Subject: Robot for connecting branch leads to live 10 kV lines

Hello,

We equip the live-working crews of a regional network company. They connect branch leads to covered 10 kV lines from a bucket, beside the live conductor. We want a robot that hangs on the line and does the job while the crew stays on the ground. We expect to take 50 a year.

It must drive along the line, bare a length of it without cutting strands, haul the lead up, lay it into the clamp and tighten the bolts. The line is 16 mm over its covering with an 11.6 mm core, and slopes by up to 30 degrees. The lead is 18 mm over its covering, 13 mm bare, and weighs up to 10 kg as it hangs. The lift is 15 m and should take under three minutes. At the clamp the robot must handle 5 kg of lead. Travel should reach 5 m/min.

The clamp is 72 mm long, with two M10 bolts 44 mm apart. Their 17 mm heads shear at 44 N m, and both must be tightened together.

Our lifting platform sets the robot on the line from the side. It holds it by two upright 10 mm pins, 392 mm apart, above the line. Two people load it, so 35 kg is the limit. At full reach it may take up 1.6 m of line, and nothing may stand more than 350 mm sideways from the line, because the next phase is near.

It works outdoors, in drizzle too, by radio from 50 m. One charge must last four hours and eight connections. Whatever hangs toward the ground must insulate. If power fails, neither robot nor lead may drop.

This is a professional tool of the upper middle class: price matters, but after reliability.

Regards

# The design

**What the line and the lead ask**

The worst travel case is a 30 degree slope with the lead hanging on: 30 kg of robot and 10 kg of lead weigh 392 N, of which 196 N pulls downhill. The hoist pulls 98 N. The arm must lift 5 kg at full reach, and the wrench must give two bolts 44 N m at once, 88 N m together. Everything on the line can come to line potential, so the frame is one bonded body and only an insulating cord goes down.

**Two arms at opposite ends**

Stripper and lead arm could share one end, which would save driving between the two jobs. The lead arm comes to about 9 kg and the stripper to about 4 kg. With both 430 mm from the middle, they would pull 13 × 0.246 = 3.2 kg m about the near wheel. The remaining 17 kg or so, 184 mm behind it, gives 3.1 kg m. The far wheel would carry no weight even before any lead hangs on. So the stripper goes right and the lead arm left, and the robot drives the bared length about 1 m from one to the other, which takes about 10 s.

The box hangs below the line between two masts of 10 mm aluminium plate. The wheels stand 368 mm apart, which puts the platform's pins into lugs on the masts. Battery and wheel motors lie behind the line against the arm in front.

**Holding on to a wet slope**

Each tyre is hard polyurethane with a 90 degree groove. Under it a brass roller on a sprung rocker presses up: 27 N/mm × 11 mm = 297 N. On bare core it sits 5.7 mm higher and still gives about 143 N. With one wheel on bare core the line carries 340 + 297 + 143 = 780 N, and the groove turns that into 780 × √2 = 1,103 N on its flanks. The friction needed is 196 / 1,103 = 0.18.

The tyre touches the line 18.3 mm from its axis, so each wheel needs 196 × 0.0183 / 2 = 1.8 N m. The 42 mm gear motor gives 5 N m at up to 60 rpm and has a brake; driven at 50 rpm it makes 5.8 m/min. If one wheel takes all the weight and its roller's push, 689 N, two 6903 bearings share it. The mast is weakest beside its upper window, where 26 × 10 mm is left: 689 × 30 / 433 = 48 MPa. A lean of 11 degrees adds 392 × 15 / 433 = 14 MPa, and 6061-T6 yields at 276 MPa.

**Cutting round a line that has no end**

A closed ring cannot be put on a strung line, and a hinged one needs a latch that works at height. The stripper therefore turns a C-shaped ring gear with a 32 mm gap. Two idlers 66 degrees apart drive it. The gap spans 48 degrees, so one idler is always in mesh. The motor's 5 N m becomes 5 × 52/24 = 10.8 N m at 30 rpm.

Two V-jaws centre the rotor on whole covering ahead of the blade. A fixed cutting depth would hit strands where the covering is thin. Instead, the blade feeds in until it touches the core. The frame then jumps to line potential, a sensor reports it, and the blade backs off 0.2 mm. An open slip ring brings 24 V and the bond to the rotor; its orders come by radio.

**Fifteen metres of cord without a drum**

Between mast and cheek there is room for a drum 44 mm wide. It would hold 15 m of 5 mm cord in eight layers, and the last would pull at a radius of 56.5 mm: 98 × 0.0565 = 5.5 N m, above the motor's 5 N m, just as the lead arrives. A capstan keeps the radius at 21.5 mm and needs 2.1 N m. It hauls 6.8 m/min, so the lift takes 2.2 minutes, and the wheel's motor, hub and bearings serve again. The cord takes 3.85 turns. At a friction of 0.1 the nip roller must hold back about 9 N. The tail hangs free.

The lead's end is latched into a fixture on the cord. A swivelling funnel docks it, and its bell opens the latch.

**Lifting and placing the lead**

With the gripper 435 mm out, 5 kg asks 21 N m and the arm itself about 20 N m. A gear motor at the pivot would need the class of the wrench motor, 2.3 kg, and a brake. A 36 mm motor with a Tr10x2 screw weighs about 0.5 kg with its nut, and the screw locks itself. At an efficiency of 0.35 it pushes 2π × 0.6 × 0.35 / 0.002 = 660 N on an 81 mm lever when the arm is level: 53 N m against 41 N m.

The whole arm shifts 36 mm across the line, to pass beside lead and line and then close in on them.

**One motor for two bolts**

Motors side by side at 44 mm pitch could be no larger than the 42 mm size, whose power at 11.5 rpm gives only 5 × 60 / 11.5 = 26 N m. So one 63 mm motor of 75 N m drives a 20-tooth pinion between two 26-tooth socket gears: 75 × 1.3 = 97.5 N m, about 90 N m after losses. A tooth carries 44 / 0.0195 = 2,260 N, or about 320 MPa at its root, so these teeth must be induction hardened, which the model does not call for yet.

**One slide, used six times**

Both pinch rollers, the stripper lift, feed, grip and clamp lift use the same 12 mm rail, 28 mm motor (in two lengths), Tr8x2 screw, posts and saddle. Even at an efficiency of a third each pushes 2π × 0.3 × 0.33 / 0.002 = 310 N and holds without a brake. That is barely enough for the pinch rollers, whose springs take 297 N besides the plate's weight, though the drives may briefly peak at 600 N: their push is to be measured, and if it falls short they need the jaw motor's 0.45 N m. A smaller size moves the clamp holder.

**Making fifty a year**

Fifty sets do not pay for moulds or dies. Plates are laser-cut from 6061 and their fits milled; blocks are milled; the horn, the head box, the motor cover and the pivot cap are printed in ASA. Box panels are bent or flat 5052 sheet. Plates located by a pair of dowels have one round hole and one slot, so the scatter of pin distance does no harm. The pins that carry the idlers and the winch's rollers stand in round holes at both ends. Motors, rails, bearings, battery, cameras, radio and computer are bought.

**Cables, assembly and service**

Cables leave through glands and loop outside to both arms, with slack for the clamp lift's stroke and the tilting swing motor. The box frame comes first, with boards and shift drive. Masts with wheels, winch and the whole stripper are built aside and bolted on, then shoulder and arm, then battery, deck and shell. The back panel comes off for the battery.

**Check against the brief**

- Mass: met, 29.9 of 35 kg (30.8 kg less 0.9 kg of line, lead and clamp).
- Length of line: met, about 1.40 of 1.6 m with the gripper furthest out.
- Sideways: met, 282 mm with the arm shifted out and about 310 mm with the lean, where 350 mm is allowed.
- Platform pins: met in spacing, 2 × (184 + 12) = 392 mm, but not yet in size. The lug slots are drawn 10 mm wide, which leaves a 10 mm pin no clearance along the line, and must be opened to suit the pins' tolerances. Each pin also needs a cross hole for its locking screw; the fit of both at once is to be tested. For fetching the robot back from a level line: met by estimate. It leans 7 degrees, and an upright pin whose cross hole meets the locking screw, 20 mm down the bore, then needs 2 × 20 × tan 7° = 4.9 mm of play, where a round bore has none. The lug bores are therefore slots with 6 mm of play across the line. That is enough for about 8 degrees, so the arm must be drawn in first, and the robot can rock as far on the platform. The buyer has yet to agree to the cross holes, to a rest that stops the rocking, and to tilting the platform with a sloping line. The lean is to be measured.
- Travel: met, 5.8 against 5 m/min. Grip on a wet slope: to be tested.
- Lift of 10 kg over 15 m: met for torque, 2.1 of 5 N m, and time, 2.2 of 3 minutes. Cord grip, and insulation when wet: to be tested.
- 5 kg at the arm: met for lifting, 53 against 41 N m. Slip in the gripper: to be tested.
- Both bolts together: 90 against 88 N m, a thin margin at rated torque that rests on guessed losses. Scatter in the heads must be covered by the drive's short peak of 135 N m, which is to be tested.
- Strands unharmed: to be tested.
- Charge: 360 Wh less 91 Wh for computer, radio, cameras and sensor leaves 34 Wh a connection; hoist and wrench take about 7 Wh. To be tested.
- Radio range and drizzle: to be tested.
- Power failure: the brakes close and the screws lock. The capstan's hold on the cord is to be tested.
- Price: not costed.

Two weaknesses remain. There is no hand release: without power the robot stays shut on the line until a bucket truck comes or the line is dead. Before release every drive that shuts it on the line must get an end that an insulating stick can turn, within the 5.1 kg still free, and so must the arm's shift, because with the arm left out the robot leans further than the lug slots allow; how the stick reaches them is to be worked out. The model has no such ends yet. It also hangs about 7 degrees over, and about 11 with the arm shifted out, by estimate, because the arm outweighs what lies behind the line. Once docked, the lead lies in the arm's own plane, so gripper and lead lean together. But it arrives plumb, and the fixture's nose could catch on a square step between the leaning funnel's two bores, which would be 1.75 mm wide all round. That step is therefore coned at 45 degrees; docking at full lean is to be tested.

design.py (build123d, millimetres) builds the pieces and their assembly, and ends with product, the parts list, where each made piece names the folder of its shop programs. Its other words: bodies: what moves as one, the first standing still; joins: how the copies of a body hold; joints: a tree, each at 0 in the pose drawn; stops: copies that meet at the end of a range; loops: pins that close a linkage; couples: gears, screws, belts and cables; springs: their two ends; cables: drawn only; order: each copy with the way it comes from, and how far; show: about six seconds of the product at work; stands: false if it is held, hung or bolted down; mounted: what a wall, door or bench holds; bends: pressed aside as the other moves; yearly: how many are made in a year; spec: the ratings, loads, sizes and flows of such a product; drives: what moves each axis; tools: tool points with their payload; tolerances: datums, sizes and fits that matter, by piece. Part 1 of 5:

FILE: design.py
"""Live-line robot that strips a 10 kV covered conductor and clamps a branch lead to it."""

from collections import defaultdict, namedtuple
from contextlib import contextmanager
from math import acos, asin, atan2, cos, degrees, hypot, pi, radians, sin, sqrt, tan

from build123d import *


# ---------------------------------------------------------------- sizes
# X runs along the line and Y away from the viewer. Heights count from the soles of the feet.

PITCH = {2.5: 0.45, 3: 0.5, 4: 0.7, 5: 0.8, 6: 1, 8: 1.25}  # ISO 261 coarse
CLEAR = {2.5: 2.9, 3: 3.4, 4: 4.5, 5: 5.5, 6: 6.6}  # ISO 273 medium
CAP_HEAD = {2.5: 4.5, 3: 5.5, 4: 7, 5: 8.5, 6: 10}  # ISO 4762
SUNK_HEAD = {3: 6.72, 4: 8.96, 5: 11.2}  # ISO 10642
KEY = {10: (3, 1.4), 16: (5, 2.3)}  # DIN 6885: width, and depth in the hub
BEARING_PRESS, SHAFT_PRESS, BEARING_SLIP = 0.02, 0.01, 0.02  # N7 or k5 at the ring that turns; the other ring slips in
BEARINGS = {6903: (17, 21.2, 30, 7), 6804: (20, 23.8, 32, 7)}  # bore, inner ring, outside, width
PLATE, THICK_PLATE, SHEET = 8, 10, 2
FRAME_DOWEL, SMALL_DOWEL, DOWEL_SLACK, LEAD_IN_SIZE = 5, 4, 0.5, 0.5  # of two dowels, one stands in a slot with this play each way toward the other
IDLER_POSITION = 0.02  # the zone in which each idler pin's hole lies, in case and cover

# Line
LINE_H, LINE_D, CORE_D = 357, 16, 11.6
COVERINGS = {"Left covering": (-760, -275), "Middle covering": (-195, 541), "Right covering": (621, 860)}  # bare between them
LINE_FROM, LINE_TO = COVERINGS["Left covering"][0], COVERINGS["Right covering"][1]

# Box
BOX_L, BOX_W, BOX_BOTTOM, BOX_TOP, BOX_BEND = 280, 200, 15, 265, 4
NOTCH_L, NOTCH_DEPTH, PANEL_CORNER = 110, 35, 10
INNER_L, INNER_W = BOX_L - 2 * PLATE, BOX_W - 2 * SHEET
SEAL_W, SEAL_T, SEAL_GAP, END_SEAL = 4, 2, 1.5, 202  # foam tape, squeezed by a quarter, between the panels and the deck and end plates
FOOT_D, FOOT_X, FOOT_Y = 20, 103, 70
FLOOR_H, DECK_H, DECK_T, BAR = 27, 226, 4, 15
BAR_Y, BAR_H, FLOOR_MID = (INNER_W - BAR) / 2, DECK_H - BAR / 2, FLOOR_H + PLATE / 2
FACE_SCREW_X, BAR_SCREW_X, DECK_SCREW_X = 27, 72, 110
FLOOR_SCREWS_Y, BULKHEAD_SCREWS_H = (-55, 0, 55), (52, 194)
GRIP_D, GRIP_L, GRIPS = 20, 108, [(-86, 249), (-60, 300)]  # y, height
HANDLE_SCREWS_Y = (-70, -52)
HOOD_BOTTOM, HOOD_TOP, HOOD_SLOT = 112, 262, (12, 30)
HOOD_PATH = [(-175, -134), (-175, -164), (-138, -164), (-84, -101), (-125, -101)]  # middle of the sheet
HOOD_SCREWS, CLINCH_HOLE = [(-114, 135), (-114, 195)], 4.2
BOARD_L, BOARD_W, BOARD_T, BOARD_CORNER, BOARD_HOLE, BOARD_GAP = 110, 80, 1.6, 3, 3.2, 6
BOARD_HOLES, BOARD_X, BOARD_ROWS = (100, 70), 58, (82, 166)
BATTERY_L, BATTERY_W, BATTERY_H, BATTERY_Y, BATTERY_LUG = 170, 76, 160, 58, 16
COMPUTER, COMPUTER_Y, DRIVER, DRIVER_Y = (84, 56, 30), -54, (80, 46, 20), -66
RADIO, RADIO_Y, RADIO_H = (36, 30, 68), -79, 51
MOTOR_PLUGS, BUS_PLUG = [(x, -25) for x in (-39, -13, 13, 39)], (0, 28)  # on a board
BATTERY_PLUG, COMPUTER_PLUG, RADIO_PLUG, STOP_PLUG, ROTOR_PLUG = (46, 0), (-42, 12), (-42, -8), (-22, -8), (-42, 27)
STOP_AT, SWITCH_AT, AERIAL_AT, CHARGE_AT = (-95, -55), (95, -55), (60, 0), (110, 55)
GLANDS = {  # y and height in the end plates, x and y in the deck (0)
    -1: {"wheel": (62, 150), "winch": (62, 100), "pinch": (-48, 84), "camera": (-48, 114), "shift": (-48, 54)},
    0: {"arm": (-118, -69), "wrench": (-118, -41)},
    1: {"wheel": (62, 150), "pinch": (-48, 84), "lift": (-48, 114), "head": (-48, 176)},
}
PROBE_AT, PROBE_D, PROBE_L = (-48, 54), 18, 14  # the potential sensor: y and height in the right end plate
CLIP_D, CLIP_T, CLIP_SCREW = 8, 1.2, 12

# Masts and wheels; "out" is the distance outward from the wheel's axis
WHEEL_X, WHEEL_H, MAST_Y = 184, 381, 25
WHEEL_D, WHEEL_W, GROOVE_ROOT = 62, 44, 4
GROOVE_APEX = WHEEL_H - LINE_H - LINE_D / 2 * sqrt(2)
HUB_D, HUB_PRESS, TYRE_BORE, WHEEL_SHAFT = 21, 0.04, 20.4, 10  # the tyre is stretched by 3%
MAST_IN, MAST_HALF, MAST_FOOT, MAST_SCREWS_H, MAST_DOWELS_H = BOX_L / 2 - WHEEL_X, 28, 110, (125, 165, 205), (138, 218)
LUG = [(-14, 414), (22, 414), (22, 452), (2, 452)]  # out, height
LUG_SCREWS, LUG_DOWELS, LOCK_H = [(6, 423), (12, 442)], [(-4, 420), (17, 420)], 432
LEAN_PLAY = 6  # of the platform's upright pin across the line, for a robot that leans by up to 8 degrees
FLANGE, FLANGE_HOLES, FLANGE_DOWELS = 52, 42, [(-21, -10), (21, 10)]
GUIDE_OUT, GUIDE_H, GUIDE_D = 74, 382, 32
ROLLER_OUT, ROLLER_APEX, ROLLER_D, CLAW_OUT, CLAW_H = -18, 8.5, 26, -77, 372
ROLLER_H = LINE_H - ROLLER_APEX - LINE_D / 2 / cos(radians(30))
ROCKER_AT, ROCKER_W, ROCKER_TAIL, ROCKER_SLACK = (-48, 332), 30, 14, 3  # the stop pin's place behind the pivot, and its play each way
ROLLER_PIN_PRESS = 0.02  # N7 on the m6 pin, which its fit alone holds
SPRING_D, SPRING_WIRE, SPRING_TURNS, SPRING_L, SPRING_FREE = 18, 3, 9, 50, 61  # 27 N/mm: 300 N as it sits, 130 and 470 N at the stops
SPRING_TOP, SPRING_SEAT = 319, (22, 18, 28)

# Winch
CAPSTAN_H, CAPSTAN_D, CAPSTAN_RIM, CORD_D = 43, 38, 52, 5
DRUM_HALF, NIP_D, NIP_GAP, NIP_ANGLE = 13, 20, 3.8, 205  # the nip roller squeezes the cord's last turn
SHEAVE_OUT, SHEAVE_H, SHEAVE_ROOT, SHEAVE_D = 38, 202, 25, 34
CORD_L, CORD_SLANT, FUNNEL_MOUTH = 15000, 67, (-249, 155)
FUNNEL, FUNNEL_PIN, FUNNEL_BELL, FUNNEL_BORES = (33, 26), 8, 6, [(11.5, 21), (8, 30)]  # the nose seats in two bores: diameter, depth
WINCH_POSTS, POST_D = [(34, 120), (49, 21), (-32, 22)], 14  # out, height
WINCH_CAMERA = (66, 75)
CORD_OUT, NOSE_L, FIXTURE_L, FIXTURE_W, COLLAR_D, COLLAR_T = 141, 38, 148, 22, 40, 6
LEAD_D, LEAD_CORE, LEAD_IN, LEAD_BARE, LEAD_COVERED = 18, 13, 100, 50, 40
SLEEVE_D, SLEEVE_L, SLEEVE_END, FIXTURE_TOP, FIXTURE_DEPTH, NOSE_SCREW = 17, 10, 138, 14, 16, 6
LATCH_PIN, LATCH_T, LATCH_FLOOR, LATCH_BACK, LATCH_TAIL, LATCH_WINDOW = (30, 9.5), 4, 5.6, 16, 12, (10.5, 18)
LEAF_W, LEAF_T, LEAF_SCREWS = 18, 1, [(22, -6.2), (22, 6.2)]
LEAF_ROOT = FIXTURE_TOP + LEAF_T / 2
LEAF_PATH = [(12, LEAF_ROOT), (36, LEAF_ROOT), (52, 21), (112, 21), (130, 15.9), (140, 20)]

# Screw slides: a gear motor on a post turns a screw whose nut moves a saddle on a profile rail
Family = namedtuple("Family", "name rail rail_pitch screw carriage holes axis top post feet motor lead")
Motor = namedtuple("Motor", "d length boss pcd screw shaft")
MOTOR_22, MOTOR_28, MOTOR_36 = Motor(22, 58, 10, 17, 2.5, 6), Motor(28, 80, 14, 22, 3, 8), Motor(36, 96, 16, 28, 3, 10)
SHORT_MOTOR, WHEEL_MOTOR, SPIN_MOTOR, WRENCH_MOTOR = MOTOR_28._replace(length=60), Motor(42, 153, 24, 35, 4, 10), Motor(42, 104, 24, 35, 4, 10), Motor(63, 165, 27, 50, 5, 16)
SHIFT_MOTOR = MOTOR_28._replace(length=62)
LARGE = Family("Large", (12, 8), 25, 4, (46, 27, 13), (20, 20), 25, 42, (10, 32, 40), 12, MOTOR_28, 2)
SMALL = Family("Small", (9, 6.5), 20, 3, (29, 20, 10), (10, 15), 19, 32, (8, 26, 31), 14, MOTOR_22, 1)
SADDLE_FACE, NUT_FLANGE, NUT_HOLES, SMALL_SADDLE, SMALL_NUT = 16, 3.5, 16, 24, 9
SENSOR_AT, SENSOR_L, SENSOR_GAP = (9, 10), 24, 1.2  # in the plate, under the steel body of a carriage that is at home
PARK_GAP = 0.5  # between the park sensor and the ring gear's narrow tooth tips

# Stripper; x is across the line, y up and z along it, from the gear case's back
HEAD_X, LIFT_OUT, LIFT_H = 455, 72, 112
MODULE, RING_TEETH, IDLER_TEETH, IDLER_ANGLE, BACKLASH = 1.5, 52, 24, 33.16, 0.12
RING_BORE, RING_HUB, RING_GAP, RING_SCREWS = 36, 60, 32, (48, (-20, -50, -130, -160))
CASE_HALF, CASE_TOP, CASE_BOTTOM, CASE_FLOOR, CASE_T, CASE_FOOT = 58, 34, -94, 7, 23, -122
ARC_D, ARC_FLANGE, ARC_T, ARC_SCREWS = 66, 81, 3, (73, (10, 170, 270))
RUN_IN_D, RUN_IN_UP = 54, 4.5  # relieves the guides' ends by 0.6 for the ring's leading edge
COVER_SCREWS, HEAD_BOX_SCREWS = [(-48, 22), (48, 22), (-31, -80), (31, -80)], [(-47, 0), (-47, -18)]
BEAM_SCREWS = [(6, -115), (17, -115), (6, -105), (17, -105)]  # along the line, up
ROTOR_Z, ROTOR_HALF, JAW_SHUT, JAW_OPEN, JAW_EDGE = 41, 58, 3, 14, 3
JAW_L, JAW_BACK, JAW_FRONT, JAW_SCREW_AT, JAW_LEAD = 31, 11, 44, (-35, 25), 1.5  # from the rotor plate's back
ROD_D, ROD_PITCH, ROD_SEAT, JAW_POST, JAW_POST_SCREWS = 10, 30, 8, (58, 29), 48  # the rods are shut in between two shoulders
CHANNEL_Y, CHANNEL_W, CHANNEL_T, CHANNEL_WALL, CHANNEL_END = -25, 22, 14, 8, 49  # guides the blade holder in the rear jaw
BLADE_L, BLADE_W, BLADE_T, BLADE_TIP, BLADE_RAKE, BLADE_STROKE, BLADE_SCREWS = 24, 10, 3, 8.3, 45, 7, (12, 19.5)
SLIP_RING, TRACKS, TRACK_W, BRUSH_ANGLES = (60.4, 90), (34.5, 38.5, 42.5), 3, (220, 320)  # 24 V, 0 V and the bond
HORN_X, HORN_ROOT, HORN_T, HORN_SCREWS = 488, 8, 24, (-24, -2)
HEAD_BOX, HEAD_BOX_Y, HEAD_BOX_WALL = [(0, 10), (-94, 10), (-94, -32), (-122, -32), (-122, -58), (0, -58)], (24, 58), 3
WINDOW_SCREWS, HEAD_CAMERA, LAMP_AT = [(-88, 4), (-116, -52), (-6, -52)], (-40, -16), (-108, -46)
BEAM_CLIPS = [(107, 156, 90), (216, 228, 180)]  # the screw's place from the right wheel, and the clip's angle
ROTOR_PACK, ROTOR_PACK_SCREWS = (20, 36, 14), [(-5, -7), (-5, 7)]

# Lead arm; x is outward from the pivot, y up, z away from the viewer from the line's plane
PIVOT, ARM_DROOP, SWING = (-196, 290), 22, (-60, 26)
ARM_BACK, SHOULDER_Y, TOOL_REACH = -118, -87, 74  # lead and clamp are held that far behind the tool plates
SHIFT, SHIFT_H, SHIFT_RAILS, SHIFT_AXIS = (-1, 35), 176, 60, 15  # the whole arm slides across the line, toward the viewer
SHIFT_STATION, SHIFT_RAIL, SHIFT_POST, SHIFT_POST_FEET, CARRIER_BACK, CARRIER_T = 45, 94, 76, 24, 30, 22  # from the line's plane toward the viewer
CARRIER_SCREWS, CARRIER_DOWELS = (-38, -22, 22, 38), (-30, 30)
ARM_HUB_D, ARM_HUB_FLANGE, ARM_HUB_L, ARM_HUB_PCD, AXLE_FLANGE, AXLE_PCD = 42, 64, 38, 53, 46, 34
CAP_FLATS, CAP_L = 48, 36
SWIVEL_FLANGE, SWIVEL_PCD = 38, 30
TRUNNION_AT, SWIVEL_AT, TRUNNION, SWING_SCREW = (104, 16), (-203, 143), (40, 44, 20), 215
STOP_WASHER, STOP_THREAD = (4.3, 12, 1), 11  # on the swing screw's end, which is tapped so deep
PIN_D, PIN_L, PIN_BUSH = 20, 20, (26, 32, 3)  # a trunnion's own pin; its bush in the arm, the flange and its thickness
WRENCH_AT, BOLT_PITCH, SOCKET_TEETH, PINION_TEETH = (231, 72), 44, 26, 20
WRENCH_T, WRENCH_POCKET, JOURNAL, PINION_JOURNAL = 24, 17, 14, 25
SQUARE, SOCKET_PIN, SOCKET_LENGTH = 9.5, 5.5, 28  # 3/8 inch square drive, ISO 1174-2
WRENCH_SCREWS, WRENCH_DOWELS = [(-36, 30), (36, 30), (-41, -20), (41, -20)], [(-22, 43), (22, 43)]
COVER_FLATS, COVER_L = 68, 84
CLAMP, CLAMP_GAP, CLAMP_GROOVES, CLAMP_OFFSET, BOLT_HEADS = (72, 56, 12), 16, 36, 5, (6, 1.5, 9)  # the head that stays, the neck, the head that shears
FINGER_SCREWS = [(47, -6), (47, 6)]
ARM_CAMERA, ARM_CAMERA_AIM, JUNCTION, JUNCTION_AT = (138, -28), 30, (58, 22, 18), (133, 45)
FRONT_CLIPS, BACK_CLIPS = [(326, 5, 90), (376, 5, 90)], [(92, 42, 310)]  # the screw's place, and the clip's angle
LEAD_H, GRIPPER_OFFSET, ANVIL_H, ANVIL_HEAD, ANVIL_LEGS, ANVIL_SCREWS = 31, 23, (27, 46), 19, (17, 27), (31, 41)
HOOK_W, HOOK_RAMP, HOOK_SCREWS = 18, 30, [(-4.5, -4), (4.5, -4)]


# ---------------------------------------------------------------- places that follow from the sizes

def polar(r, angle, x=0, y=0):
    return x + r * cos(radians(angle)), y + r * sin(radians(angle))


def grid(dx, dy, x=0, y=0):
    return [(x + i * dx / 2, y + j * dy / 2) for i in (-1, 1) for j in (-1, 1)]


def circle(pcd, angles=(45, 135, 225, 315), x=0, y=0):
    return [polar(pcd / 2, angle, x, y) for angle in angles]


def handed(side, points):
    return [(side * p[0], *p[1:]) for p in points]


def facing(normal, points):
    """Seats for holes and screws, whose z points out of the face."""
    return [Plane(p, z_dir=normal).location for p in points]


def on(z, points):
    return [Pos(x, y, z) for x, y in points]


def under(z, points):
    return [Pos(x, y, z) * Rot(180, 0, 0) for x, y in points]


def axes(origin, x, z):
    return Plane(origin, x_dir=x, z_dir=z).location


UP, DOWN, RIGHT, LEFT, BACK, FRONT = (0, 0, 1), (0, 0, -1), (1, 0, 0), (-1, 0, 0), (0, 1, 0), (0, -1, 0)
ALONG_X, FLIP = Rot(0, 90, 0), Rot(180, 0, 0)
ABOVE, BELOW = (Align.CENTER, Align.CENTER, Align.MIN), (Align.CENTER, Align.CENTER, Align.MAX)

FUNNEL_AT, DOCKED = polar(FUNNEL_PIN, CORD_SLANT, *FUNNEL_MOUTH), CORD_OUT + FUNNEL_BORES[1][1]
CORD_FEED = radians((CAPSTAN_D + CORD_D) / 2)  # mm a degree of the capstan
WINCH_RANGE = [int((CORD_OUT - CORD_L) / CORD_FEED), int(DOCKED / CORD_FEED)]  # the controller's limits: all the cord paid out, and the fixture docked
TO_FUNNEL = Vector(PIVOT) - Vector(FUNNEL_AT)
PICK_UP = round(degrees(atan2(TO_FUNNEL.Y, TO_FUNNEL.X) + asin(LEAD_H / TO_FUNNEL.length)), 1)  # the droop at which the feed is in line with the docked lead
LEAD_END = CORD_OUT + NOSE_L + FIXTURE_L + LEAD_BARE + LEAD_COVERED
HANG = LEAD_END * sin(radians(CORD_SLANT)) + LEAD_D / 2 * cos(radians(CORD_SLANT)) - FUNNEL_MOUTH[1]  # the lead's end is lowest


def drooping(at, angle):
    """A frame whose x points down and to the left, and whose z points away from the viewer."""
    return ROBOT * axes((at[0], 0, at[1]), (-cos(radians(angle)), 0, -sin(radians(angle))), BACK)


ROBOT = Pos(0, 0, HANG)
SIDE = ROBOT * Plane.XZ.location  # x along the line, y up, z toward the viewer
END = ROBOT * Plane.YZ.location  # x away from the viewer, y up, z along the line
MAST = {side: SIDE * Pos(side * WHEEL_X, 0, -MAST_Y - THICK_PLATE) for side in (-1, 1)}
HEAD = END * Pos(0, LINE_H, HEAD_X)
ROTOR = HEAD * Pos(0, 0, ROTOR_Z)
ARM = drooping(PIVOT, ARM_DROOP)
ARM_PLATE = ARM * Pos(0, 0, ARM_BACK - THICK_PLATE)
PAYLOAD = ARM * Pos(0, 0, ARM_BACK + LARGE.top)  # tool plate and gripper plate
WRENCH = PAYLOAD * Pos(*WRENCH_AT, PLATE)
CORD = drooping(FUNNEL_MOUTH, CORD_SLANT) * Rot(-90, 0, 0)  # x down the cord, z to its upper side
FIXTURE = CORD * Pos(CORD_OUT + NOSE_L, 0, 0)

END_FACE = END * Pos(0, 0, -INNER_L / 2) * Rot(0, 180, 0)  # the left end plate: x toward the viewer, z outward

ACTUATOR_Y = ARM_BACK - THICK_PLATE - PIN_BUSH[2] - 0.1 - TRUNNION[1] / 2
TRUNNION_PIN = (ARM * Pos(*TRUNNION_AT, ACTUATOR_Y)).position
SWIVEL_PIN = (SIDE * Pos(*SWIVEL_AT, -ACTUATOR_Y)).position
ACTUATOR_L = (SWIVEL_PIN - TRUNNION_PIN).length
ACTUATOR = Plane(TRUNNION_PIN, x_dir=(SWIVEL_PIN - TRUNNION_PIN).cross(Vector(FRONT)), z_dir=SWIVEL_PIN - TRUNNION_PIN).location

IDLERS = [polar(MODULE * (RING_TEETH + IDLER_TEETH) / 2, 270 + side * IDLER_ANGLE) for side in (-1, 1)]
SPIN_PINION = (0, IDLERS[1][1] - sqrt((MODULE * IDLER_TEETH) ** 2 - IDLERS[1][0] ** 2))
SOCKETS = [(-BOLT_PITCH / 2, 0), (BOLT_PITCH / 2, 0)]
WRENCH_PINION = (0, sqrt((MODULE * (SOCKET_TEETH + PINION_TEETH) / 2) ** 2 - (BOLT_PITCH / 2) ** 2))


class Slide(namedtuple("Slide", "family start angle host stroke drawn short sensor_side", defaults=[False, -1])):
    """start, angle: the motor's face and the way of travel on a plate of thickness host. drawn: how far out it stands."""

    @property
    def place(self):
        return Pos(*self.start, self.host) * Rot(0, 0, self.angle)

    @property
    def room(self):
        return self.stroke + self.family.carriage[0]

    @property
    def middle(self):
        return self.family.post[0] + self.room / 2

    @property
    def station(self):
        return self.family.post[0] + self.family.carriage[0] / 2 + self.drawn

    @property
    def saddle(self):
        return polar(self.station, self.angle, *self.start)

    @property
    def rail_holes(self):
        count = int((self.room - 10) // self.family.rail_pitch) + 1
        return [(k - (count - 1) / 2) * self.family.rail_pitch for k in range(count)]

    @property
    def sensor(self):
        return self.place * Pos(self.family.post[0] + SENSOR_AT[0], self.sensor_side * SENSOR_AT[1], -self.host) * FLIP

    def feet(self, part):
        post, feet = self.family.post[0], self.family.feet
        points = {"rail": [(self.middle + x, 0) for x in self.rail_holes],
                  "post": [(post / 2, -feet / 2), (post / 2, feet / 2)],
                  "stop": [(self.room + 1.5 * post, -feet / 2), (self.room + 1.5 * post, feet / 2)]}[part]
        return [self.place * seat for seat in under(-self.host, points)]

    def payload_holes(self):
        along, across = self.family.holes
        return grid(*((across, along) if self.angle % 180 else (along, across)), *self.saddle)


PINCH = Slide(LARGE, (0, 132), 90, THICK_PLATE, 62, 56, short=True)
STRIPPER_LIFT = Slide(LARGE, (LIFT_OUT, LIFT_H), 90, THICK_PLATE, 120, 102)
FEED = Slide(LARGE, (264, 14), 0, THICK_PLATE, 115, 25, short=True)
GRIPPER_X = FEED.saddle[0] + GRIPPER_OFFSET
GRIP = Slide(LARGE, (GRIPPER_X, 140), 270, PLATE, 45, 20)
CLAMP_LIFT = Slide(LARGE, (180, 110), 270, THICK_PLATE, 100, 70, short=True, sensor_side=1)
HOLDER = Slide(SMALL, (111.5, WRENCH_AT[1]), 0, PLATE, 25, 23.5)  # without a clamp, its stop keeps the finger off the socket

SHIFT_RAILS_H = [SHIFT_H + side * SHIFT_RAILS / 2 for side in (-1, 1)]
SHIFT_RAIL_FROM = SHIFT_STATION + SHIFT[0] - LARGE.carriage[0] / 2
SHIFT_RAIL_HOLES = [SHIFT_STATION + SHIFT[1] + (LARGE.carriage[0] + CAP_HEAD[4]) / 2 - k * LARGE.rail_pitch for k in range(4)]  # a screw in the first stops the carriage
SHIFT_FEET = {4: [(x, h) for x in SHIFT_RAIL_HOLES[1:] for h in SHIFT_RAILS_H], 3: [(SHIFT_POST + THICK_PLATE / 2, SHIFT_H + side * SHIFT_POST_FEET / 2) for side in (-1, 1)]}  # by thread
SHIFT_SENSOR = (SHIFT_RAIL_FROM + SENSOR_AT[0], SHIFT_RAILS_H[0] + SENSOR_AT[1])
CARRIER_BASE = PLATE + LARGE.carriage[2]
BLADE_PLACE = axes((BLADE_TIP, 0, JAW_FRONT + CHANNEL_T / 2), (*polar(1, -BLADE_RAKE), 0), (*polar(1, 270 - BLADE_RAKE), 0))  # on the rotor; z from the rake face to the bed


# ---------------------------------------------------------------- features

def outline(corners, radius=0):
    """A polygon with round corners; a corner may bring its own radius."""
    with BuildSketch() as sketch:
        Polygon(*[corner[:2] for corner in corners], align=None)
        for x, y, *own in corners:
            if r := own[0] if own else radius:
                fillet(sketch.vertices().sort_by_distance((x, y, 0))[0], r)
    return sketch.sketch


def box(x0, y0, x1, y1):
    return [(x0, y0), (x1, y0), (x1, y1), (x0, y1)]


def slab(corners, thickness, radius=0, z=0, mode=Mode.ADD):
    extrude(Pos(0, 0, z) * outline(corners, radius), thickness, dir=UP, mode=mode)


def windows(shapes, thickness, radius=3, z=0):
    for corners in shapes:
        slab(corners, thickness, radius, z, Mode.SUBTRACT)


def broken(corners):
    """A lathe profile (radius, z); a third number chamfers that corner."""
    points = []
    for k, (r, z, *chamfer_size) in enumerate(corners):
        for other in (corners[k - 1], corners[(k + 1) % len(corners)]) if chamfer_size else ():
            share = chamfer_size[0] / hypot(other[0] - r, other[1] - z)
            points.append((r + (other[0] - r) * share, z + (other[1] - z) * share))
        if not chamfer_size:
            points.append((r, z))
    return points


def turned(corners):
    revolve(Plane.XZ * outline(broken(corners)), Axis.Z)


def strip(path, thickness, radius):
    """The section of a bent sheet, from the corners of its middle line."""
    headings = [atan2(b[1] - a[1], b[0] - a[0]) for a, b in zip(path, path[1:])]
    left, right = [], []
    for (x, y), before, after in zip(path, headings[:1] + headings, headings + headings[-1:]):
        bend = (after - before + pi) % (2 * pi) - pi
        reach, across = thickness / 2 / cos(bend / 2), degrees(before + bend / 2) + 90
        left.append((*polar(reach, across, x, y), bend and radius + thickness * (bend < 0)))
        right.append((*polar(-reach, across, x, y), bend and radius + thickness * (bend > 0)))
    return outline(right + left[::-1])


def toothed(teeth):
    """An involute gear of 20 degrees, with a tooth on +x."""
    pitch = MODULE * teeth / 2
    base, tip, root = pitch * cos(radians(20)), pitch + MODULE, pitch - 1.25 * MODULE
    involute = lambda r: tan(acos(base / r)) - acos(base / r)
    half = lambda r: degrees((pi * MODULE / 2 - BACKLASH) / (2 * pitch) + involute(pitch) - involute(max(r, base)))
    foot = max(base, root)
    radii = (foot, (foot + tip) / 2, tip)
    with BuildSketch() as sketch:
        with BuildLine():
            for angle in (k * 360 / teeth for k in range(teeth)):
                for way in (-1, 1):
                    ThreePointArc(*[polar(r, angle + way * half(r)) for r in radii])
                    if root < foot:
                        Line(polar(root, angle + way * half(foot)), polar(foot, angle + way * half(foot)))
                RadiusArc(polar(tip, angle - half(tip)), polar(tip, angle + half(tip)), -tip)
                RadiusArc(polar(root, angle + half(foot)), polar(root, angle + 360 / teeth - half(foot)), -root)
        make_face()
    return sketch.sketch


def cut_teeth(teeth, z0, z1):
    gaps = Face(Wire.make_circle(MODULE * (teeth / 2 + 2))) - toothed(teeth)
    extrude(Pos(0, 0, z0) * gaps, z1 - z0, dir=UP, mode=Mode.SUBTRACT)


def keyway(shaft, z0, z1):
    width, depth = KEY[shaft]
    slab(box(0, -width / 2, shaft / 2 + depth, width / 2), z1 - z0, z=z0, mode=Mode.SUBTRACT)


def boss(seats, d, height):
    with Locations(*seats):
        Cylinder(d / 2, height, align=ABOVE)


def drill(seats, d, depth):
    with Locations(*seats):
        Cylinder(d / 2, depth, align=BELOW, mode=Mode.SUBTRACT)


def lead_in(seats, d, size=LEAD_IN_SIZE):
    with Locations(*seats):
        Cone(d / 2, d / 2 + size, size, align=BELOW, mode=Mode.SUBTRACT)


def seat(seats, d, depth):
    """A reamed or bored hole with its lead-in."""
    drill(seats, d, depth)
    lead_in(seats, d)


def slot_ends(places):
    at, way = Vector(places[0]), (Vector(places[1]) - Vector(places[0])).normalized()
    return [tuple(at + way * side * DOWEL_SLACK)[:2] for side in (-1, 1)]


def slotted(plane, play, d, depth):
    """A slot with its lead-in, which gives a pin that much play along the plane's x."""
    for wider, deep, taper in ((0, depth, 0), (2 * LEAD_IN_SIZE, LEAD_IN_SIZE, 45)):
        with BuildSketch(plane) as mouth:
            SlotCenterToCenter(play, d + wider)
        extrude(mouth.sketch, -deep, taper=taper, mode=Mode.SUBTRACT)


def dowel_seats(seats, d, depth):
    """For two dowels: a slot that points at the second and clocks the plate, and a reamed hole that locates it."""
    slot, hole = seats
    seat([hole], d, depth)
    slotted(Plane(slot.position, x_dir=hole.position - slot.position, z_dir=Plane(slot).z_dir), 2 * DOWEL_SLACK, d, depth)


def drill_point(seats, d, depth):
    with Locations(*[place * Pos(0, 0, -depth) for place in seats]):
        Cone(0, d / 2, d / 2 / tan(radians(59)), align=BELOW, mode=Mode.SUBTRACT)


def tapped(seats, size, depth, blind=True):
    drill(seats, size, depth)
    if blind:
        drill(seats, size - PITCH[size], depth + 3 * PITCH[size])


def cleared(seats, size, depth, counterbore=0):
    drill(seats, CLEAR[size], depth)
    if counterbore:
        drill(seats, CAP_HEAD[size] + 0.5, counterbore)


def countersunk(seats, size, depth):
    drill(seats, CLEAR[size], depth)
    lead_in(seats, CLEAR[size], (SUNK_HEAD[size] - CLEAR[size]) / 2)


def slide_holes(slide):
    countersunk(slide.feet("rail") + slide.feet("post") + slide.feet("stop"), slide.family.screw, slide.host)
    if slide.family is LARGE:
        drill([slide.sensor], 5, slide.host)  # M5 x 0.5


def camera_holes(x, y, angle=0):
    return circle(18, (angle + 180, angle), x, y)


# ---------------------------------------------------------------- box

SHELL_PATH = [(-(BOX_W - SHEET) / 2, BOX_TOP), (-(BOX_W - SHEET) / 2, BOX_BOTTOM + SHEET / 2), (INNER_W / 2 - 0.5, BOX_BOTTOM + SHEET / 2)]
LOW_SCREWS = [(-FACE_SCREW_X, FLOOR_MID), (FACE_SCREW_X, FLOOR_MID)]
FLUSH_SCREWS = [(-BAR_SCREW_X, BAR_H), (BAR_SCREW_X, BAR_H)]
FEET = grid(2 * FOOT_X, 2 * FOOT_Y)
BATTERY_SCREWS = grid(BATTERY_L + BATTERY_LUG, BATTERY_W / 2 - 6, 0, BATTERY_Y)
DRIVER_SCREWS = [(side * (DRIVER[0] / 2 + 6), DRIVER_Y) for side in (-1, 1)]
DECK_SCREWS = grid(2 * DECK_SCREW_X, 2 * BAR_Y)
HANDLE_SCREWS = [(side * (GRIP_L + PLATE) / 2, y) for side in (-1, 1) for y in HANDLE_SCREWS_Y]
COMPUTER_SCREWS = grid(COMPUTER[0] - 14, COMPUTER[1] - 14, 0, COMPUTER_Y)
RADIO_SCREWS = [(RADIO_Y, RADIO_H - 8), (RADIO_Y, RADIO_H + 26)]
BOARDS = [(side * BOARD_X, h) for h in BOARD_ROWS for side in (-1, 1)]


def panel(bottom, notch=False):
    corners = [(-BOX_L / 2, bottom, 0), (BOX_L / 2, bottom, 0), (BOX_L / 2, BOX_TOP), (-BOX_L / 2, BOX_TOP)]
    hand = [(NOTCH_L / 2, BOX_TOP, 3), (NOTCH_L / 2, BOX_TOP - NOTCH_DEPTH), (-NOTCH_L / 2, BOX_TOP - NOTCH_DEPTH), (-NOTCH_L / 2, BOX_TOP, 3)]
    return corners[:3] + hand * notch + corners[3:]


def make_shell():
    with BuildPart() as shell:
        extrude(Plane.YZ * strip(SHELL_PATH, SHEET, BOX_BEND), BOX_L / 2, both=True)
        extrude(Plane.XZ * outline(panel(0, notch=True), PANEL_CORNER), BOX_W, both=True, mode=Mode.INTERSECT)
        cleared(facing(FRONT, [(x, -BOX_W / 2, h) for x, h in LOW_SCREWS]), 4, SHEET)
        countersunk(facing(FRONT, [(x, -BOX_W / 2, h) for x, h in FLUSH_SCREWS]), 3, SHEET)
        cleared(facing(FRONT, [(x, -BOX_W / 2, h) for x, h in HOOD_SCREWS]), 3, SHEET)
        cleared(under(BOX_BOTTOM, FEET), 4, SHEET)
    return shell.part


def make_back_panel():  # comes off for the battery
    with BuildPart() as back:
        slab(panel(BOX_BOTTOM), SHEET, PANEL_CORNER)
        cleared(on(SHEET, LOW_SCREWS), 4, SHEET)
        cleared(on(SHEET, FLUSH_SCREWS), 3, SHEET)
    return back.part


def make_hood():  # guards the tail of the swing screw
    with BuildPart() as hood:
        extrude(Pos(0, 0, HOOD_BOTTOM) * strip(HOOD_PATH, SHEET, SHEET), HOOD_TOP - HOOD_BOTTOM, dir=UP)
        x, y = HOOD_PATH[1]
        slab(box(x - SHEET, y - SHEET, x + HOOD_SLOT[0], HOOD_PATH[0][1]), HOOD_SLOT[1], z=HOOD_BOTTOM, mode=Mode.SUBTRACT)
        drill(facing(BACK, [(x, -BOX_W / 2, h) for x, h in HOOD_SCREWS]), CLINCH_HOLE, SHEET)
    return hood.part


def make_floor():
    with BuildPart() as floor:
        slab(box(-INNER_L / 2, -INNER_W / 2, INNER_L / 2, INNER_W / 2), PLATE, 2)
        windows([box(-78, 0, -6, 76), box(6, 0, 78, 76), box(-110, -50, -6, -12), box(6, -50, 110, -12), box(-36, -78, 36, -58)], PLATE, 6)
        tapped(on(PLATE, FEET + BATTERY_SCREWS + DRIVER_SCREWS), 4, PLATE, blind=False)
        for side in (-1, 1):
            tapped(facing((side, 0, 0), [(side * INNER_L / 2, y, PLATE / 2) for y in FLOOR_SCREWS_Y]), 4, 10)
            tapped(facing((0, side, 0), [(x * FACE_SCREW_X, side * INNER_W / 2, PLATE / 2) for x in (-1, 1)]), 4, 10)
    return floor.part


def end_screws():
    return [(y, FLOOR_MID) for y in FLOOR_SCREWS_Y] + [(PLATE / 2, h) for h in BULKHEAD_SCREWS_H]


def mast_screws():
    return [(MAST_Y + THICK_PLATE / 2, h) for h in MAST_SCREWS_H]


def mast_dowels():
    return [(MAST_Y + THICK_PLATE / 2, h) for h in MAST_DOWELS_H]


BAR_ENDS, SEALED_HALF, END_BOTTOM = [(-BAR_Y, BAR_H), (BAR_Y, BAR_H)], INNER_W / 2 - SEAL_GAP, BOX_BOTTOM + SHEET + 0.5  # water runs out under the end plates


def make_end_plate(side):
    with BuildPart() as plate:
        slab([(-SEALED_HALF, END_BOTTOM, 5), (SEALED_HALF, END_BOTTOM, 5), (SEALED_HALF, DECK_H), (-SEALED_HALF, DECK_H)], PLATE, 1)
        cleared(on(PLATE, end_screws()), 4, PLATE)
        cleared(on(PLATE, mast_screws()), 5, PLATE)
        dowel_seats(on(PLATE, mast_dowels()), FRAME_DOWEL, PLATE)
        countersunk(outer(side, BAR_ENDS), 4, PLATE)
        drill(on(PLATE, GLANDS[side].values()), 16, PLATE)  # M16 x 1.5
        if side < 0:
            for size, feet in SHIFT_FEET.items():
                countersunk(on(PLATE, handed(-1, feet)), size, PLATE)
            drill(on(PLATE, handed(-1, [SHIFT_SENSOR])), 5, PLATE)  # M5 x 0.5
            cleared(on(PLATE, RADIO_SCREWS), 4, PLATE)
            drill(on(PLATE, [(RADIO_Y, RADIO_H + 9)]), 11, PLATE)  # the radio's cable
        else:
            drill(on(PLATE, [PROBE_AT]), 16, PLATE)  # M16 x 1.5
    return plate.part


def make_cross_bar():
    with BuildPart() as bar:
        Box(INNER_L, BAR, BAR)
        for side in (-1, 1):
            tapped(facing((side, 0, 0), [(side * INNER_L / 2, 0, 0)]), 4, 9)
            tapped(facing(FRONT, [(side * BAR_SCREW_X, -BAR / 2, 0)]), 3, BAR, blind=False)
            tapped(on(BAR / 2, [(side * DECK_SCREW_X, 0)]), 4, BAR, blind=False)
    return bar.part


def make_bulkhead():  # carries the boards
    (low, high), bottom = BULKHEAD_SCREWS_H, FLOOR_H + PLATE
    edge = [(INNER_L / 2, bottom), (INNER_L / 2, low + 16), (114, low + 16), (114, high - 16), (INNER_L / 2, high - 16), (INNER_L / 2, high + 14)]
    with BuildPart() as wall:
        slab(edge + handed(-1, edge)[::-1], PLATE, 2)
        windows([box(x - 42, h - 32, x + 42, h + 32) for x, h in BOARDS], PLATE, 8)
        tapped(on(PLATE, [p for x, h in BOARDS for p in grid(*BOARD_HOLES, x, h)]), 3, PLATE, blind=False)
        for side in (-1, 1):
            tapped(facing((side, 0, 0), [(side * INNER_L / 2, h, PLATE / 2) for h in BULKHEAD_SCREWS_H]), 4, 10)
    return wall.part


def make_deck():
    with BuildPart() as deck:
        slab(box(-BOX_L / 2, -SEALED_HALF, BOX_L / 2, SEALED_HALF), DECK_T, 1)
        cleared(on(DECK_T, DECK_SCREWS + HANDLE_SCREWS + COMPUTER_SCREWS), 4, DECK_T)
        drill(on(DECK_T, [STOP_AT, SWITCH_AT]), 22.3, DECK_T)  # IEC 60947-5-1
        drill(on(DECK_T, [CHARGE_AT, *GLANDS[0].values()]), 16.2, DECK_T)
        drill(on(DECK_T, [AERIAL_AT]), 6.5, DECK_T)  # SMA bulkhead
    return deck.part


def make_handle_post():
    (low_y, low_h), (top_y, top_h), base = *GRIPS, DECK_H + DECK_T
    with BuildPart() as post:
        slab([(low_y - 11, base, 1), (top_y + 16, base, 1), (top_y + 12, top_h + 14), (top_y - 10, top_h + 14), (top_y - 16, low_h + 16, 5), (low_y - 11, low_h + 10, 5)], PLATE, 8)
        cleared(on(PLATE, GRIPS), 6, PLATE)
        tapped(facing(FRONT, [(y, base, PLATE / 2) for y in HANDLE_SCREWS_Y]), 4, 12)
    return post.part


GRIP_PROFILE = [(0, 0), (GRIP_D / 2, 0, 1), (GRIP_D / 2, GRIP_L, 1), (0, GRIP_L)]


def make_grip():
    with BuildPart() as grip:
        turned(GRIP_PROFILE)
        tapped(on(GRIP_L, [(0, 0)]) + under(0, [(0, 0)]), 6, 14)
    return grip.part


def make_board():  # the outline of both kinds of board
    with BuildPart() as board:
        slab(box(-BOARD_L / 2, -BOARD_W / 2, BOARD_L / 2, BOARD_W / 2), BOARD_T, BOARD_CORNER)
        drill(on(BOARD_T, grid(*BOARD_HOLES)), BOARD_HOLE, BOARD_T)
    return board.part


# ---------------------------------------------------------------- slides

def make_motor_post(family):
    (t, w, h), motor = family.post, family.motor
    with BuildPart() as post:
        extrude(Plane.YZ * outline([(-w / 2, 0, 0), (w / 2, 0, 0), (w / 2, h), (-w / 2, h)], 5), t, dir=RIGHT)
        seat(facing(LEFT, [(0, 0, family.axis)]), motor.boss, t)
        cleared(facing(RIGHT, [(t, y, z) for y, z in circle(motor.pcd, y=family.axis)]), motor.screw, t, counterbore=motor.screw + 0.5)
        tapped(under(0, [(t / 2, -family.feet / 2), (t / 2, family.feet / 2)]), family.screw, 7.5)
    return post.part


def make_rail_stop(family):
    t, w, _ = family.post
    with BuildPart() as stop:
        slab(box(0, -w / 2, t, w / 2), family.carriage[2], 2)
        tapped(under(0, [(t / 2, -family.feet / 2), (t / 2, family.feet / 2)]), family.screw, family.carriage[2], blind=False)
    return stop.part


NUT_SCREWS = [(SADDLE_FACE, 0, LARGE.axis + side * NUT_HOLES / 2) for side in (-1, 1)]


def make_large_saddle():
    length, _, base = LARGE.carriage
    with BuildPart() as saddle:
        slab(box(-length / 2, -14, SADDLE_FACE, 14), LARGE.top - base, 2, z=base)
        cleared(on(LARGE.top, grid(*LARGE.holes)), 3, LARGE.top - base)
        seat(facing(RIGHT, [(SADDLE_FACE, 0, LARGE.axis)]), 10.4, length)
        tapped(facing(RIGHT, NUT_SCREWS), 3, 8)
    return saddle.part


def make_small_saddle():
    base = SMALL.carriage[2]
    with BuildPart() as saddle:
        slab(box(-SMALL_SADDLE / 2, -11, SMALL_SADDLE / 2, 11), SMALL.top - base, 2, z=base)
        cleared(on(SMALL.top, grid(*SMALL.holes)), 3, SMALL.top - base)
        seat(facing(RIGHT, [(SMALL_SADDLE / 2, 0, SMALL.axis)]), SMALL_NUT, SMALL_SADDLE)
    return saddle.part


# ---------------------------------------------------------------- masts and wheels

DOCK = [(26, 211), (48, 213), (88, 169), (60, 144), (46, 116)]  # out, height: the winch's jib
WINCH_FOOT = [(50, 44), (61, 27), (56, 11), (-20, 11), (-41, 14), (-41, 30)]
NIP_AT = polar((CAPSTAN_D + NIP_D) / 2 + NIP_GAP, NIP_ANGLE, 0, CAPSTAN_H)
WINCH_PINS = [(-SHEAVE_OUT, SHEAVE_H), NIP_AT, (FUNNEL_AT[0] + WHEEL_X, FUNNEL_AT[1])]


def flange_dowels(height):
    return [(x, height + y) for x, y in FLANGE_DOWELS]


def bearing_bore(height):
    """In a mast: the rear bearing of a hub, which comes from the front and stops on the motor flange, and that flange's screws and dowels."""
    bore = BEARINGS[6903][2] + BEARING_SLIP
    seat(under(0, [(0, height)]), bore, THICK_PLATE)
    lead_in(on(THICK_PLATE, [(0, height)]), bore)
    tapped(under(0, grid(FLANGE_HOLES, FLANGE_HOLES, 0, height)), 4, THICK_PLATE, blind=False)
    seat(under(0, flange_dowels(height)), SMALL_DOWEL, THICK_PLATE)


def mast_edge(side):
    """The stock on the edge that is screwed to the end plate."""
    return handed(side, box(MAST_IN - 0.5, MAST_FOOT, MAST_IN, DECK_H))


def make_mast(side):
    head = [(MAST_IN, MAST_FOOT, 1), (MAST_IN, DECK_H, 1), (-MAST_HALF, 244), (-MAST_HALF, 409), (*LUG[0], 1), LUG[3], LUG[2], (*LUG[1], 1), (MAST_HALF, 409)]
    near, far, top = LIFT_OUT - 18, LIFT_OUT + 18, LIFT_H + STRIPPER_LIFT.room + 2 * LARGE.post[0]
    outrigger = [(MAST_HALF, 218), (near, 218), (near, top), (far, top), (far, LIFT_H), (near - 2, LIFT_H), (24, 90), (-20, 90)]
    guide_arm = [(MAST_HALF, GUIDE_H + 6), (GUIDE_OUT + 8, GUIDE_H + 7, 6), (GUIDE_OUT + 8, GUIDE_H - 7, 6), (MAST_HALF, GUIDE_H - 6), (MAST_HALF, DOCK[1][1])]
    jib = DOCK[1:] + [(30, 74)] + WINCH_FOOT + [(-27, 70), (-27, 96)]
    with BuildPart() as mast:
        slab(handed(side, head + (outrigger if side > 0 else guide_arm + jib)), THICK_PLATE, 3)
        windows([box(-15, 280, 15, 345), box(-16, 102 if side > 0 else 78, 16, 124)], THICK_PLATE, 5)
        bearing_bore(WHEEL_H)
        cleared(on(THICK_PLATE, handed(side, LUG_SCREWS)), 5, THICK_PLATE)
        dowel_seats(under(0, handed(side, LUG_DOWELS)), SMALL_DOWEL, THICK_PLATE)
        tapped(facing((-side, 0, 0), [(side * MAST_IN, h, THICK_PLATE / 2) for h in MAST_SCREWS_H]), 5, 14)
        seat(dowels := facing((-side, 0, 0), [(side * MAST_IN, h, THICK_PLATE / 2) for h in MAST_DOWELS_H]), FRAME_DOWEL, 9)
        drill_point(dowels, FRAME_DOWEL - 0.2, 9)
        slide_holes(PINCH)
        if side > 0:
            windows([box(MAST_HALF, 154, near, 208), [(MAST_HALF, 106), (near, 126), (near, 138), (MAST_HALF, 138)]], THICK_PLATE)
            slide_holes(STRIPPER_LIFT)
        else:
            bearing_bore(CAPSTAN_H)
            tapped(on(THICK_PLATE, [(-GUIDE_OUT, GUIDE_H)]), 6, THICK_PLATE, blind=False)
            seat(on(THICK_PLATE, WINCH_PINS), 8, THICK_PLATE)
            cleared(on(THICK_PLATE, handed(-1, WINCH_POSTS)), 5, THICK_PLATE)
    return mast.part


def front_bearing_pocket(height, relief):
    _, _, outside, width = BEARINGS[6903]
    seat(under(0, [(0, height)]), outside + BEARING_SLIP, width)
    drill(under(width, [(0, height)]), 23, relief)


def make_shield(side):
    plate = [(-27, 413), (-27, 390), (0, 353, 16), (27, 390), (27, 413), (*LUG[1], 2), LUG[2], LUG[3], (*LUG[0], 2)]
    with BuildPart() as shield:
        slab(handed(side, plate), THICK_PLATE, 3)
        windows([box(-40, LUG[0][1] - 1, 40, LUG[2][1] + 5)], THICK_PLATE, 0, z=THICK_PLATE / 2)
        front_bearing_pocket(WHEEL_H, 3)
        cleared(on(THICK_PLATE, handed(side, LUG_SCREWS)), 5, THICK_PLATE)
        dowel_seats(under(0, handed(side, LUG_DOWELS)), SMALL_DOWEL, THICK_PLATE / 2)
    return shield.part


def make_lug():  # bridges mast and shield, and takes the lifting platform's pin; the thumb screw goes right through that pin
    with BuildPart() as lug:
        slab(LUG, 2 * MAST_Y, 2, z=-MAST_Y)
        tapped(on(MAST_Y, LUG_SCREWS) + under(-MAST_Y, LUG_SCREWS), 5, 12)
        seat(on(MAST_Y, LUG_DOWELS) + under(-MAST_Y, LUG_DOWELS), SMALL_DOWEL, 8)
        slotted(Plane((LUG_SCREWS[1][0], LUG[2][1], 0), x_dir=UP, z_dir=BACK), LEAN_PLAY, 10, 28)
        tapped(facing(RIGHT, [(LUG[1][0], LOCK_H, 0)]), 5, LUG[1][0] - LUG[0][0], blind=False)
    return lug.part


def make_motor_flange():
    with BuildPart() as flange:
        slab(box(-FLANGE / 2, -FLANGE / 2, FLANGE / 2, FLANGE / 2), PLATE, 5)
        seat(under(0, [(0, 0)]), WHEEL_MOTOR.boss, PLATE)
        countersunk(on(PLATE, circle(WHEEL_MOTOR.pcd, (0, 90, 180, 270))), 4, PLATE)
        cleared(on(PLATE, grid(FLANGE_HOLES, FLANGE_HOLES)), 4, PLATE)
        dowel_seats(on(PLATE, FLANGE_DOWELS), SMALL_DOWEL, PLATE)
    return flange.part


HUB_BACK, HUB_FRONT, HUB_RELIEF = -MAST_Y - THICK_PLATE, MAST_Y + BEARINGS[6903][3], 13
HUB_SEAT, HUB_KNURL = (BEARINGS[6903][0] + SHAFT_PRESS) / 2, (-16, 18)  # the knurl carries the torque into tyre or capstan
HUB_PROFILE = [(WHEEL_SHAFT / 2, HUB_BACK, 0.4), (HUB_SEAT, HUB_BACK, 0.5), (HUB_SEAT, HUB_BACK + 7), (HUB_D / 2, HUB_BACK + 7), (HUB_D / 2, 1 - MAST_Y), (12.5, 1 - MAST_Y), (12.5, -WHEEL_W / 2),
               ((HUB_D + HUB_PRESS) / 2, -WHEEL_W / 2), ((HUB_D + HUB_PRESS) / 2, MAST_Y, 0.5), (HUB_SEAT, MAST_Y), (HUB_SEAT, HUB_FRONT, 0.5), (HUB_RELIEF / 2, HUB_FRONT, 0.4),
               (HUB_RELIEF / 2, -12), (WHEEL_SHAFT / 2, -12)]
HUB_CAP_PROFILE = [(0, -6), (HUB_RELIEF / 2 + 0.02, -6, 0.5), (HUB_RELIEF / 2 + 0.02, 0), (8.4, 0), (8.4, 3, 0.8), (0, 3)]
GROOVE_HALF = WHEEL_D / 2 - GROOVE_APEX
TYRE_PROFILE = [(TYRE_BORE / 2, -WHEEL_W / 2, 0.5), (WHEEL_D / 2, -WHEEL_W / 2, 1), (WHEEL_D / 2, -GROOVE_HALF), (GROOVE_APEX + GROOVE_ROOT / 2, -GROOVE_ROOT / 2),
                (GROOVE_APEX + GROOVE_ROOT / 2, GROOVE_ROOT / 2), (WHEEL_D / 2, GROOVE_HALF), (WHEEL_D / 2, WHEEL_W / 2, 1), (TYRE_BORE / 2, WHEEL_W / 2, 0.5)]


def make_turned(profile):
    with BuildPart() as piece:
        turned(profile)
    return piece.part


def make_hub():
    with BuildPart() as hub:
        turned(HUB_PROFILE)
        keyway(WHEEL_SHAFT, HUB_BACK, -12)
    return hub.part


ROLLER_HALF, PINCH_Y = (ROLLER_D / 2 - ROLLER_APEX) * sqrt(3), LARGE.top - MAST_Y
ROLLER_PROFILE = [(4.03, -9, 0.3), (ROLLER_D / 2, -9, 0.3), (ROLLER_D / 2, -ROLLER_HALF), (ROLLER_APEX + 1 / sqrt(3), -1), (ROLLER_APEX + 1 / sqrt(3), 1),
                  (ROLLER_D / 2, ROLLER_HALF), (ROLLER_D / 2, 9, 0.3), (4.03, 9, 0.3)]
GUIDE_PROFILE = [(4.1, 0.2, 0.3), (8, 0.2), (8, 14), (GUIDE_D / 2, 14, 1.5), (GUIDE_D / 2, 39.8, 1.5), (4.1, 39.8, 0.3)]


ROCKER_ROLLER, ROCKER_PIN = (ROLLER_OUT - ROCKER_AT[0], ROLLER_H - ROCKER_AT[1]), (ROCKER_AT[0] - ROCKER_TAIL, ROCKER_AT[1])
ROCKER_FLOOR, SEAT_TOP = ROCKER_ROLLER[1] - ROLLER_D / 2 - 1, SPRING_TOP - SPRING_L + 3
SEAT_SCREWS = [(-5, -8), (5, -8)]

def make_pinch_plate():  # carries the sprung pressure roller, and the claw that shuts the line in
    low, (x, h), foot = PINCH.saddle[1] - 16, ROCKER_AT, SEAT_TOP - SPRING_SEAT[1]
    with BuildPart() as plate:
        slab([(15, low), (15, 314), (x + 20, 322), (x + 7, h + 8), (CLAW_OUT + 6, h + 8), (CLAW_OUT + 4, CLAW_H), (CLAW_OUT - 5, CLAW_H), (CLAW_OUT - 7, 316), (x + 2, 304),
              (ROLLER_OUT - 11, 286), (ROLLER_OUT - 11, foot), (-15, foot - 12), (-15, low)], PLATE, 3)
        windows([box(-4, low + 36, 7, 272), box(-20, 280, 7, 306)], PLATE)
        cleared(on(PLATE, PINCH.payload_holes()), 3, PLATE)
        tapped(on(PLATE, [ROCKER_AT]), 6, PLATE, blind=False)
        seat(on(PLATE, [ROCKER_PIN]), 4, PLATE)
        tapped(on(PLATE, [(ROLLER_OUT + u, SEAT_TOP + w) for u, w in SEAT_SCREWS]), 5, PLATE, blind=False)
    return plate.part


def rocker_fork():
    return outline(box(ROCKER_ROLLER[0] - 16, -9.5, ROCKER_ROLLER[0] + 20, 9.5), 3.5)


def rocker_blank():  # the roller's pin has one seat, reamed through both cheeks before the fork parts them
    (x, y), tail, bottom, half = ROCKER_ROLLER, -ROCKER_TAIL - 8, SPRING_TOP - 2 - ROCKER_AT[1], ROCKER_W / 2
    with BuildPart() as blank:
        slab([(tail, -8), (10, -8), (x - 12, bottom, 1), (x + 11, bottom, 1), (x + 11, y + 7), (x - 8, y + 7), (10, 8), (tail, 7)], ROCKER_W, 6, z=-half)
        seat(on(half, [(0, 0)]), 8, ROCKER_W)
        seat(on(half, [ROCKER_ROLLER]), 8 - ROLLER_PIN_PRESS, ROCKER_W)
        drill(on(half, [(-ROCKER_TAIL, 0)]), 4 + 2 * ROCKER_SLACK, ROCKER_W)
        drill(facing(FRONT, [(x, bottom, 0)]), SPRING_D + 1, 2)
    return blank.part


def make_rocker():  # forks the roller; the spring stands right under it, so the pivot carries next to nothing
    with BuildPart() as rocker:
        add(rocker_blank())
        extrude(Plane.XZ.offset(-ROCKER_FLOOR) * rocker_fork(), ROLLER_D, dir=BACK, mode=Mode.SUBTRACT)
    return rocker.part


def make_pinch_spring():
    return make_turned(box(SPRING_D / 2 - SPRING_WIRE, 0, SPRING_D / 2, SPRING_L))


def make_spring_seat():
    width, height, depth = SPRING_SEAT
    with BuildPart() as block:
        slab(box(-width / 2, -height, width / 2, 0), depth, 1, z=PINCH_Y - depth)
        drill(facing(BACK, [(0, 0, 0)]), SPRING_D + 1, 3)
        cleared(under(PINCH_Y - depth, SEAT_SCREWS), 5, depth, counterbore=5)
    return block.part


# ---------------------------------------------------------------- winch and pulling fixture

CAPSTAN_PROFILE = [(HUB_D / 2, -WHEEL_W / 2, 0.5), (CAPSTAN_RIM / 2, -WHEEL_W / 2, 0.5), (CAPSTAN_RIM / 2, -19), (CAPSTAN_D / 2, -DRUM_HALF), (CAPSTAN_D / 2, DRUM_HALF),
                   (CAPSTAN_RIM / 2, 19), (CAPSTAN_RIM / 2, WHEEL_W / 2, 0.5), (HUB_D / 2, WHEEL_W / 2, 0.5)]
NIP_PROFILE = [(4.1, 0.3 - MAST_Y, 0.3), (6, 0.3 - MAST_Y), (6, 2), (NIP_D / 2, 2, 1), (NIP_D / 2, DRUM_HALF - 1, 1), (6, DRUM_HALF - 1), (6, MAST_Y - 0.3), (4.1, MAST_Y - 0.3, 0.3)]
SHEAVE_PROFILE = [(4.1, 0.3 - MAST_Y, 0.3), (8, 0.3 - MAST_Y), (8, -8), (SHEAVE_D / 2, -8), (SHEAVE_D / 2, -6.5), (SHEAVE_ROOT / 2, -2), (SHEAVE_ROOT / 2, 2),
                  (SHEAVE_D / 2, 6.5), (SHEAVE_D / 2, 8), (8, 8), (8, MAST_Y - 0.3), (4.1, MAST_Y - 0.3, 0.3)]
POST_PROFILE = [(0, -MAST_Y), (POST_D / 2, -MAST_Y, 0.5), (POST_D / 2, MAST_Y, 0.5), (0, MAST_Y)]
NOSE_TIP, NOSE_WAIST = [d / 2 - 0.1 for d, _ in FUNNEL_BORES[::-1]]
NOSE_PROFILE = [(CORD_D / 2 + 0.1, 0), (NOSE_TIP, 0, 0.5), (NOSE_TIP, 9), (NOSE_WAIST, 16), (NOSE_WAIST, 28), (6.5, NOSE_L), (5.03, NOSE_L), (5.03, NOSE_L + 12, 0.5), (CORD_D / 2 + 0.1, NOSE_L + 12)]
COLLAR_SCREWS = [(-6.5, -12.4), (6.5, -12.4)]
FIXTURE_SIDE = [(0, FIXTURE_TOP), (0, -8), (20, -FIXTURE_DEPTH), (FIXTURE_L, -FIXTURE_DEPTH), (FIXTURE_L, FIXTURE_TOP)]
FIXTURE_WINDOWS, LATCH_SLOT = [box(x, -4, x + 30, 4) for x in (56, 92)], box(-4, -LATCH_T / 2 - 0.2, FIXTURE_L + 4, LATCH_T / 2 + 0.2)


def make_winch_cheek():
    camera = [(48, 88), (WINCH_CAMERA[0] + 15, 88), (WINCH_CAMERA[0] + 15, 62), (50, 62)]
    with BuildPart() as cheek:
        slab(handed(-1, DOCK + camera + WINCH_FOOT + [(-22, 62), (14, 74), (8, 112), (20, 150)]), THICK_PLATE, 3)
        windows([handed(-1, [(24, 70), (40, 66), (38, 104), (20, 106)]), handed(-1, [(24, 138), (44, 134), (50, 150), (40, 170), (30, 166)])], THICK_PLATE)
        front_bearing_pocket(CAPSTAN_H, 1)
        seat(under(0, WINCH_PINS), 8, THICK_PLATE)
        cleared(on(THICK_PLATE, handed(-1, WINCH_POSTS)), 5, THICK_PLATE)
        cleared(on(THICK_PLATE, handed(-1, camera_holes(*WINCH_CAMERA))), 3, THICK_PLATE)
    return cheek.part


def make_winch_post():
    with BuildPart() as post:
        turned(POST_PROFILE)
        tapped(on(MAST_Y, [(0, 0)]) + under(-MAST_Y, [(0, 0)]), 5, 12)
    return post.part


def make_funnel():  # swivels between mast and cheek, and holds the docked fixture in the plane of the arm; its bell opens the latch
    length, width = FUNNEL
    half, mouth = MAST_Y - 0.2, facing(RIGHT, [(0, 0, 0)])
    with BuildPart() as funnel:
        extrude(Plane.YZ * outline(box(-half, -width / 2, half, width / 2), 2), length, dir=LEFT)
        drill(mouth, CORD_D + 1.5, length)
        for d, depth in FUNNEL_BORES:
            drill(mouth, d, depth)
        (wide, step), (narrow, _) = FUNNEL_BORES
        lead_in(facing(RIGHT, [(-step, 0, 0)]), narrow, (wide - narrow) / 2)  # a nose that arrives plumb would catch on a square step
        lead_in(mouth, FUNNEL_BORES[0][0], FUNNEL_BELL)
        lead_in(facing(LEFT, [(-length, 0, 0)]), CORD_D + 1.5, 1.5)
        for side in (-1, 1):
            seat(facing((0, side, 0), [(-FUNNEL_PIN, side * half, 0)]), 8.1, 12)
    return funnel.part


def fixture_blank():
    half, end, (x, z) = FIXTURE_W / 2, facing(RIGHT, [(FIXTURE_L, 0, 0)]), LATCH_PIN
    with BuildPart() as blank:
        slab([(0, -8), (20, -half), (FIXTURE_L, -half, 1), (FIXTURE_L, half, 1), (20, half), (0, 8)], FIXTURE_TOP + FIXTURE_DEPTH, 2, z=-FIXTURE_DEPTH)
        drill(end, LEAD_CORE + 0.5, LEAD_IN + 12)  # the cord is knotted behind the lead
        drill(end, SLEEVE_D + 0.5, FIXTURE_L - SLEEVE_END + SLEEVE_L + 3)
        seat(facing(LEFT, [(0, 0, 0)]), 10, 12.5)
        drill(facing(LEFT, [(0, 0, 0)]), 6, FIXTURE_L - LEAD_IN)
        seat(facing(FRONT, [(x, -half, z)]), 3, FIXTURE_W)
        tapped(on(FIXTURE_TOP, LEAF_SCREWS), 3, 7)
        tapped(facing(FRONT, [(NOSE_SCREW, -half, 0)]), 3, half - 2, blind=False)
        tapped(facing(RIGHT, [(FIXTURE_L, y, w) for y, w in COLLAR_SCREWS]), 3, 8)
    return blank.part
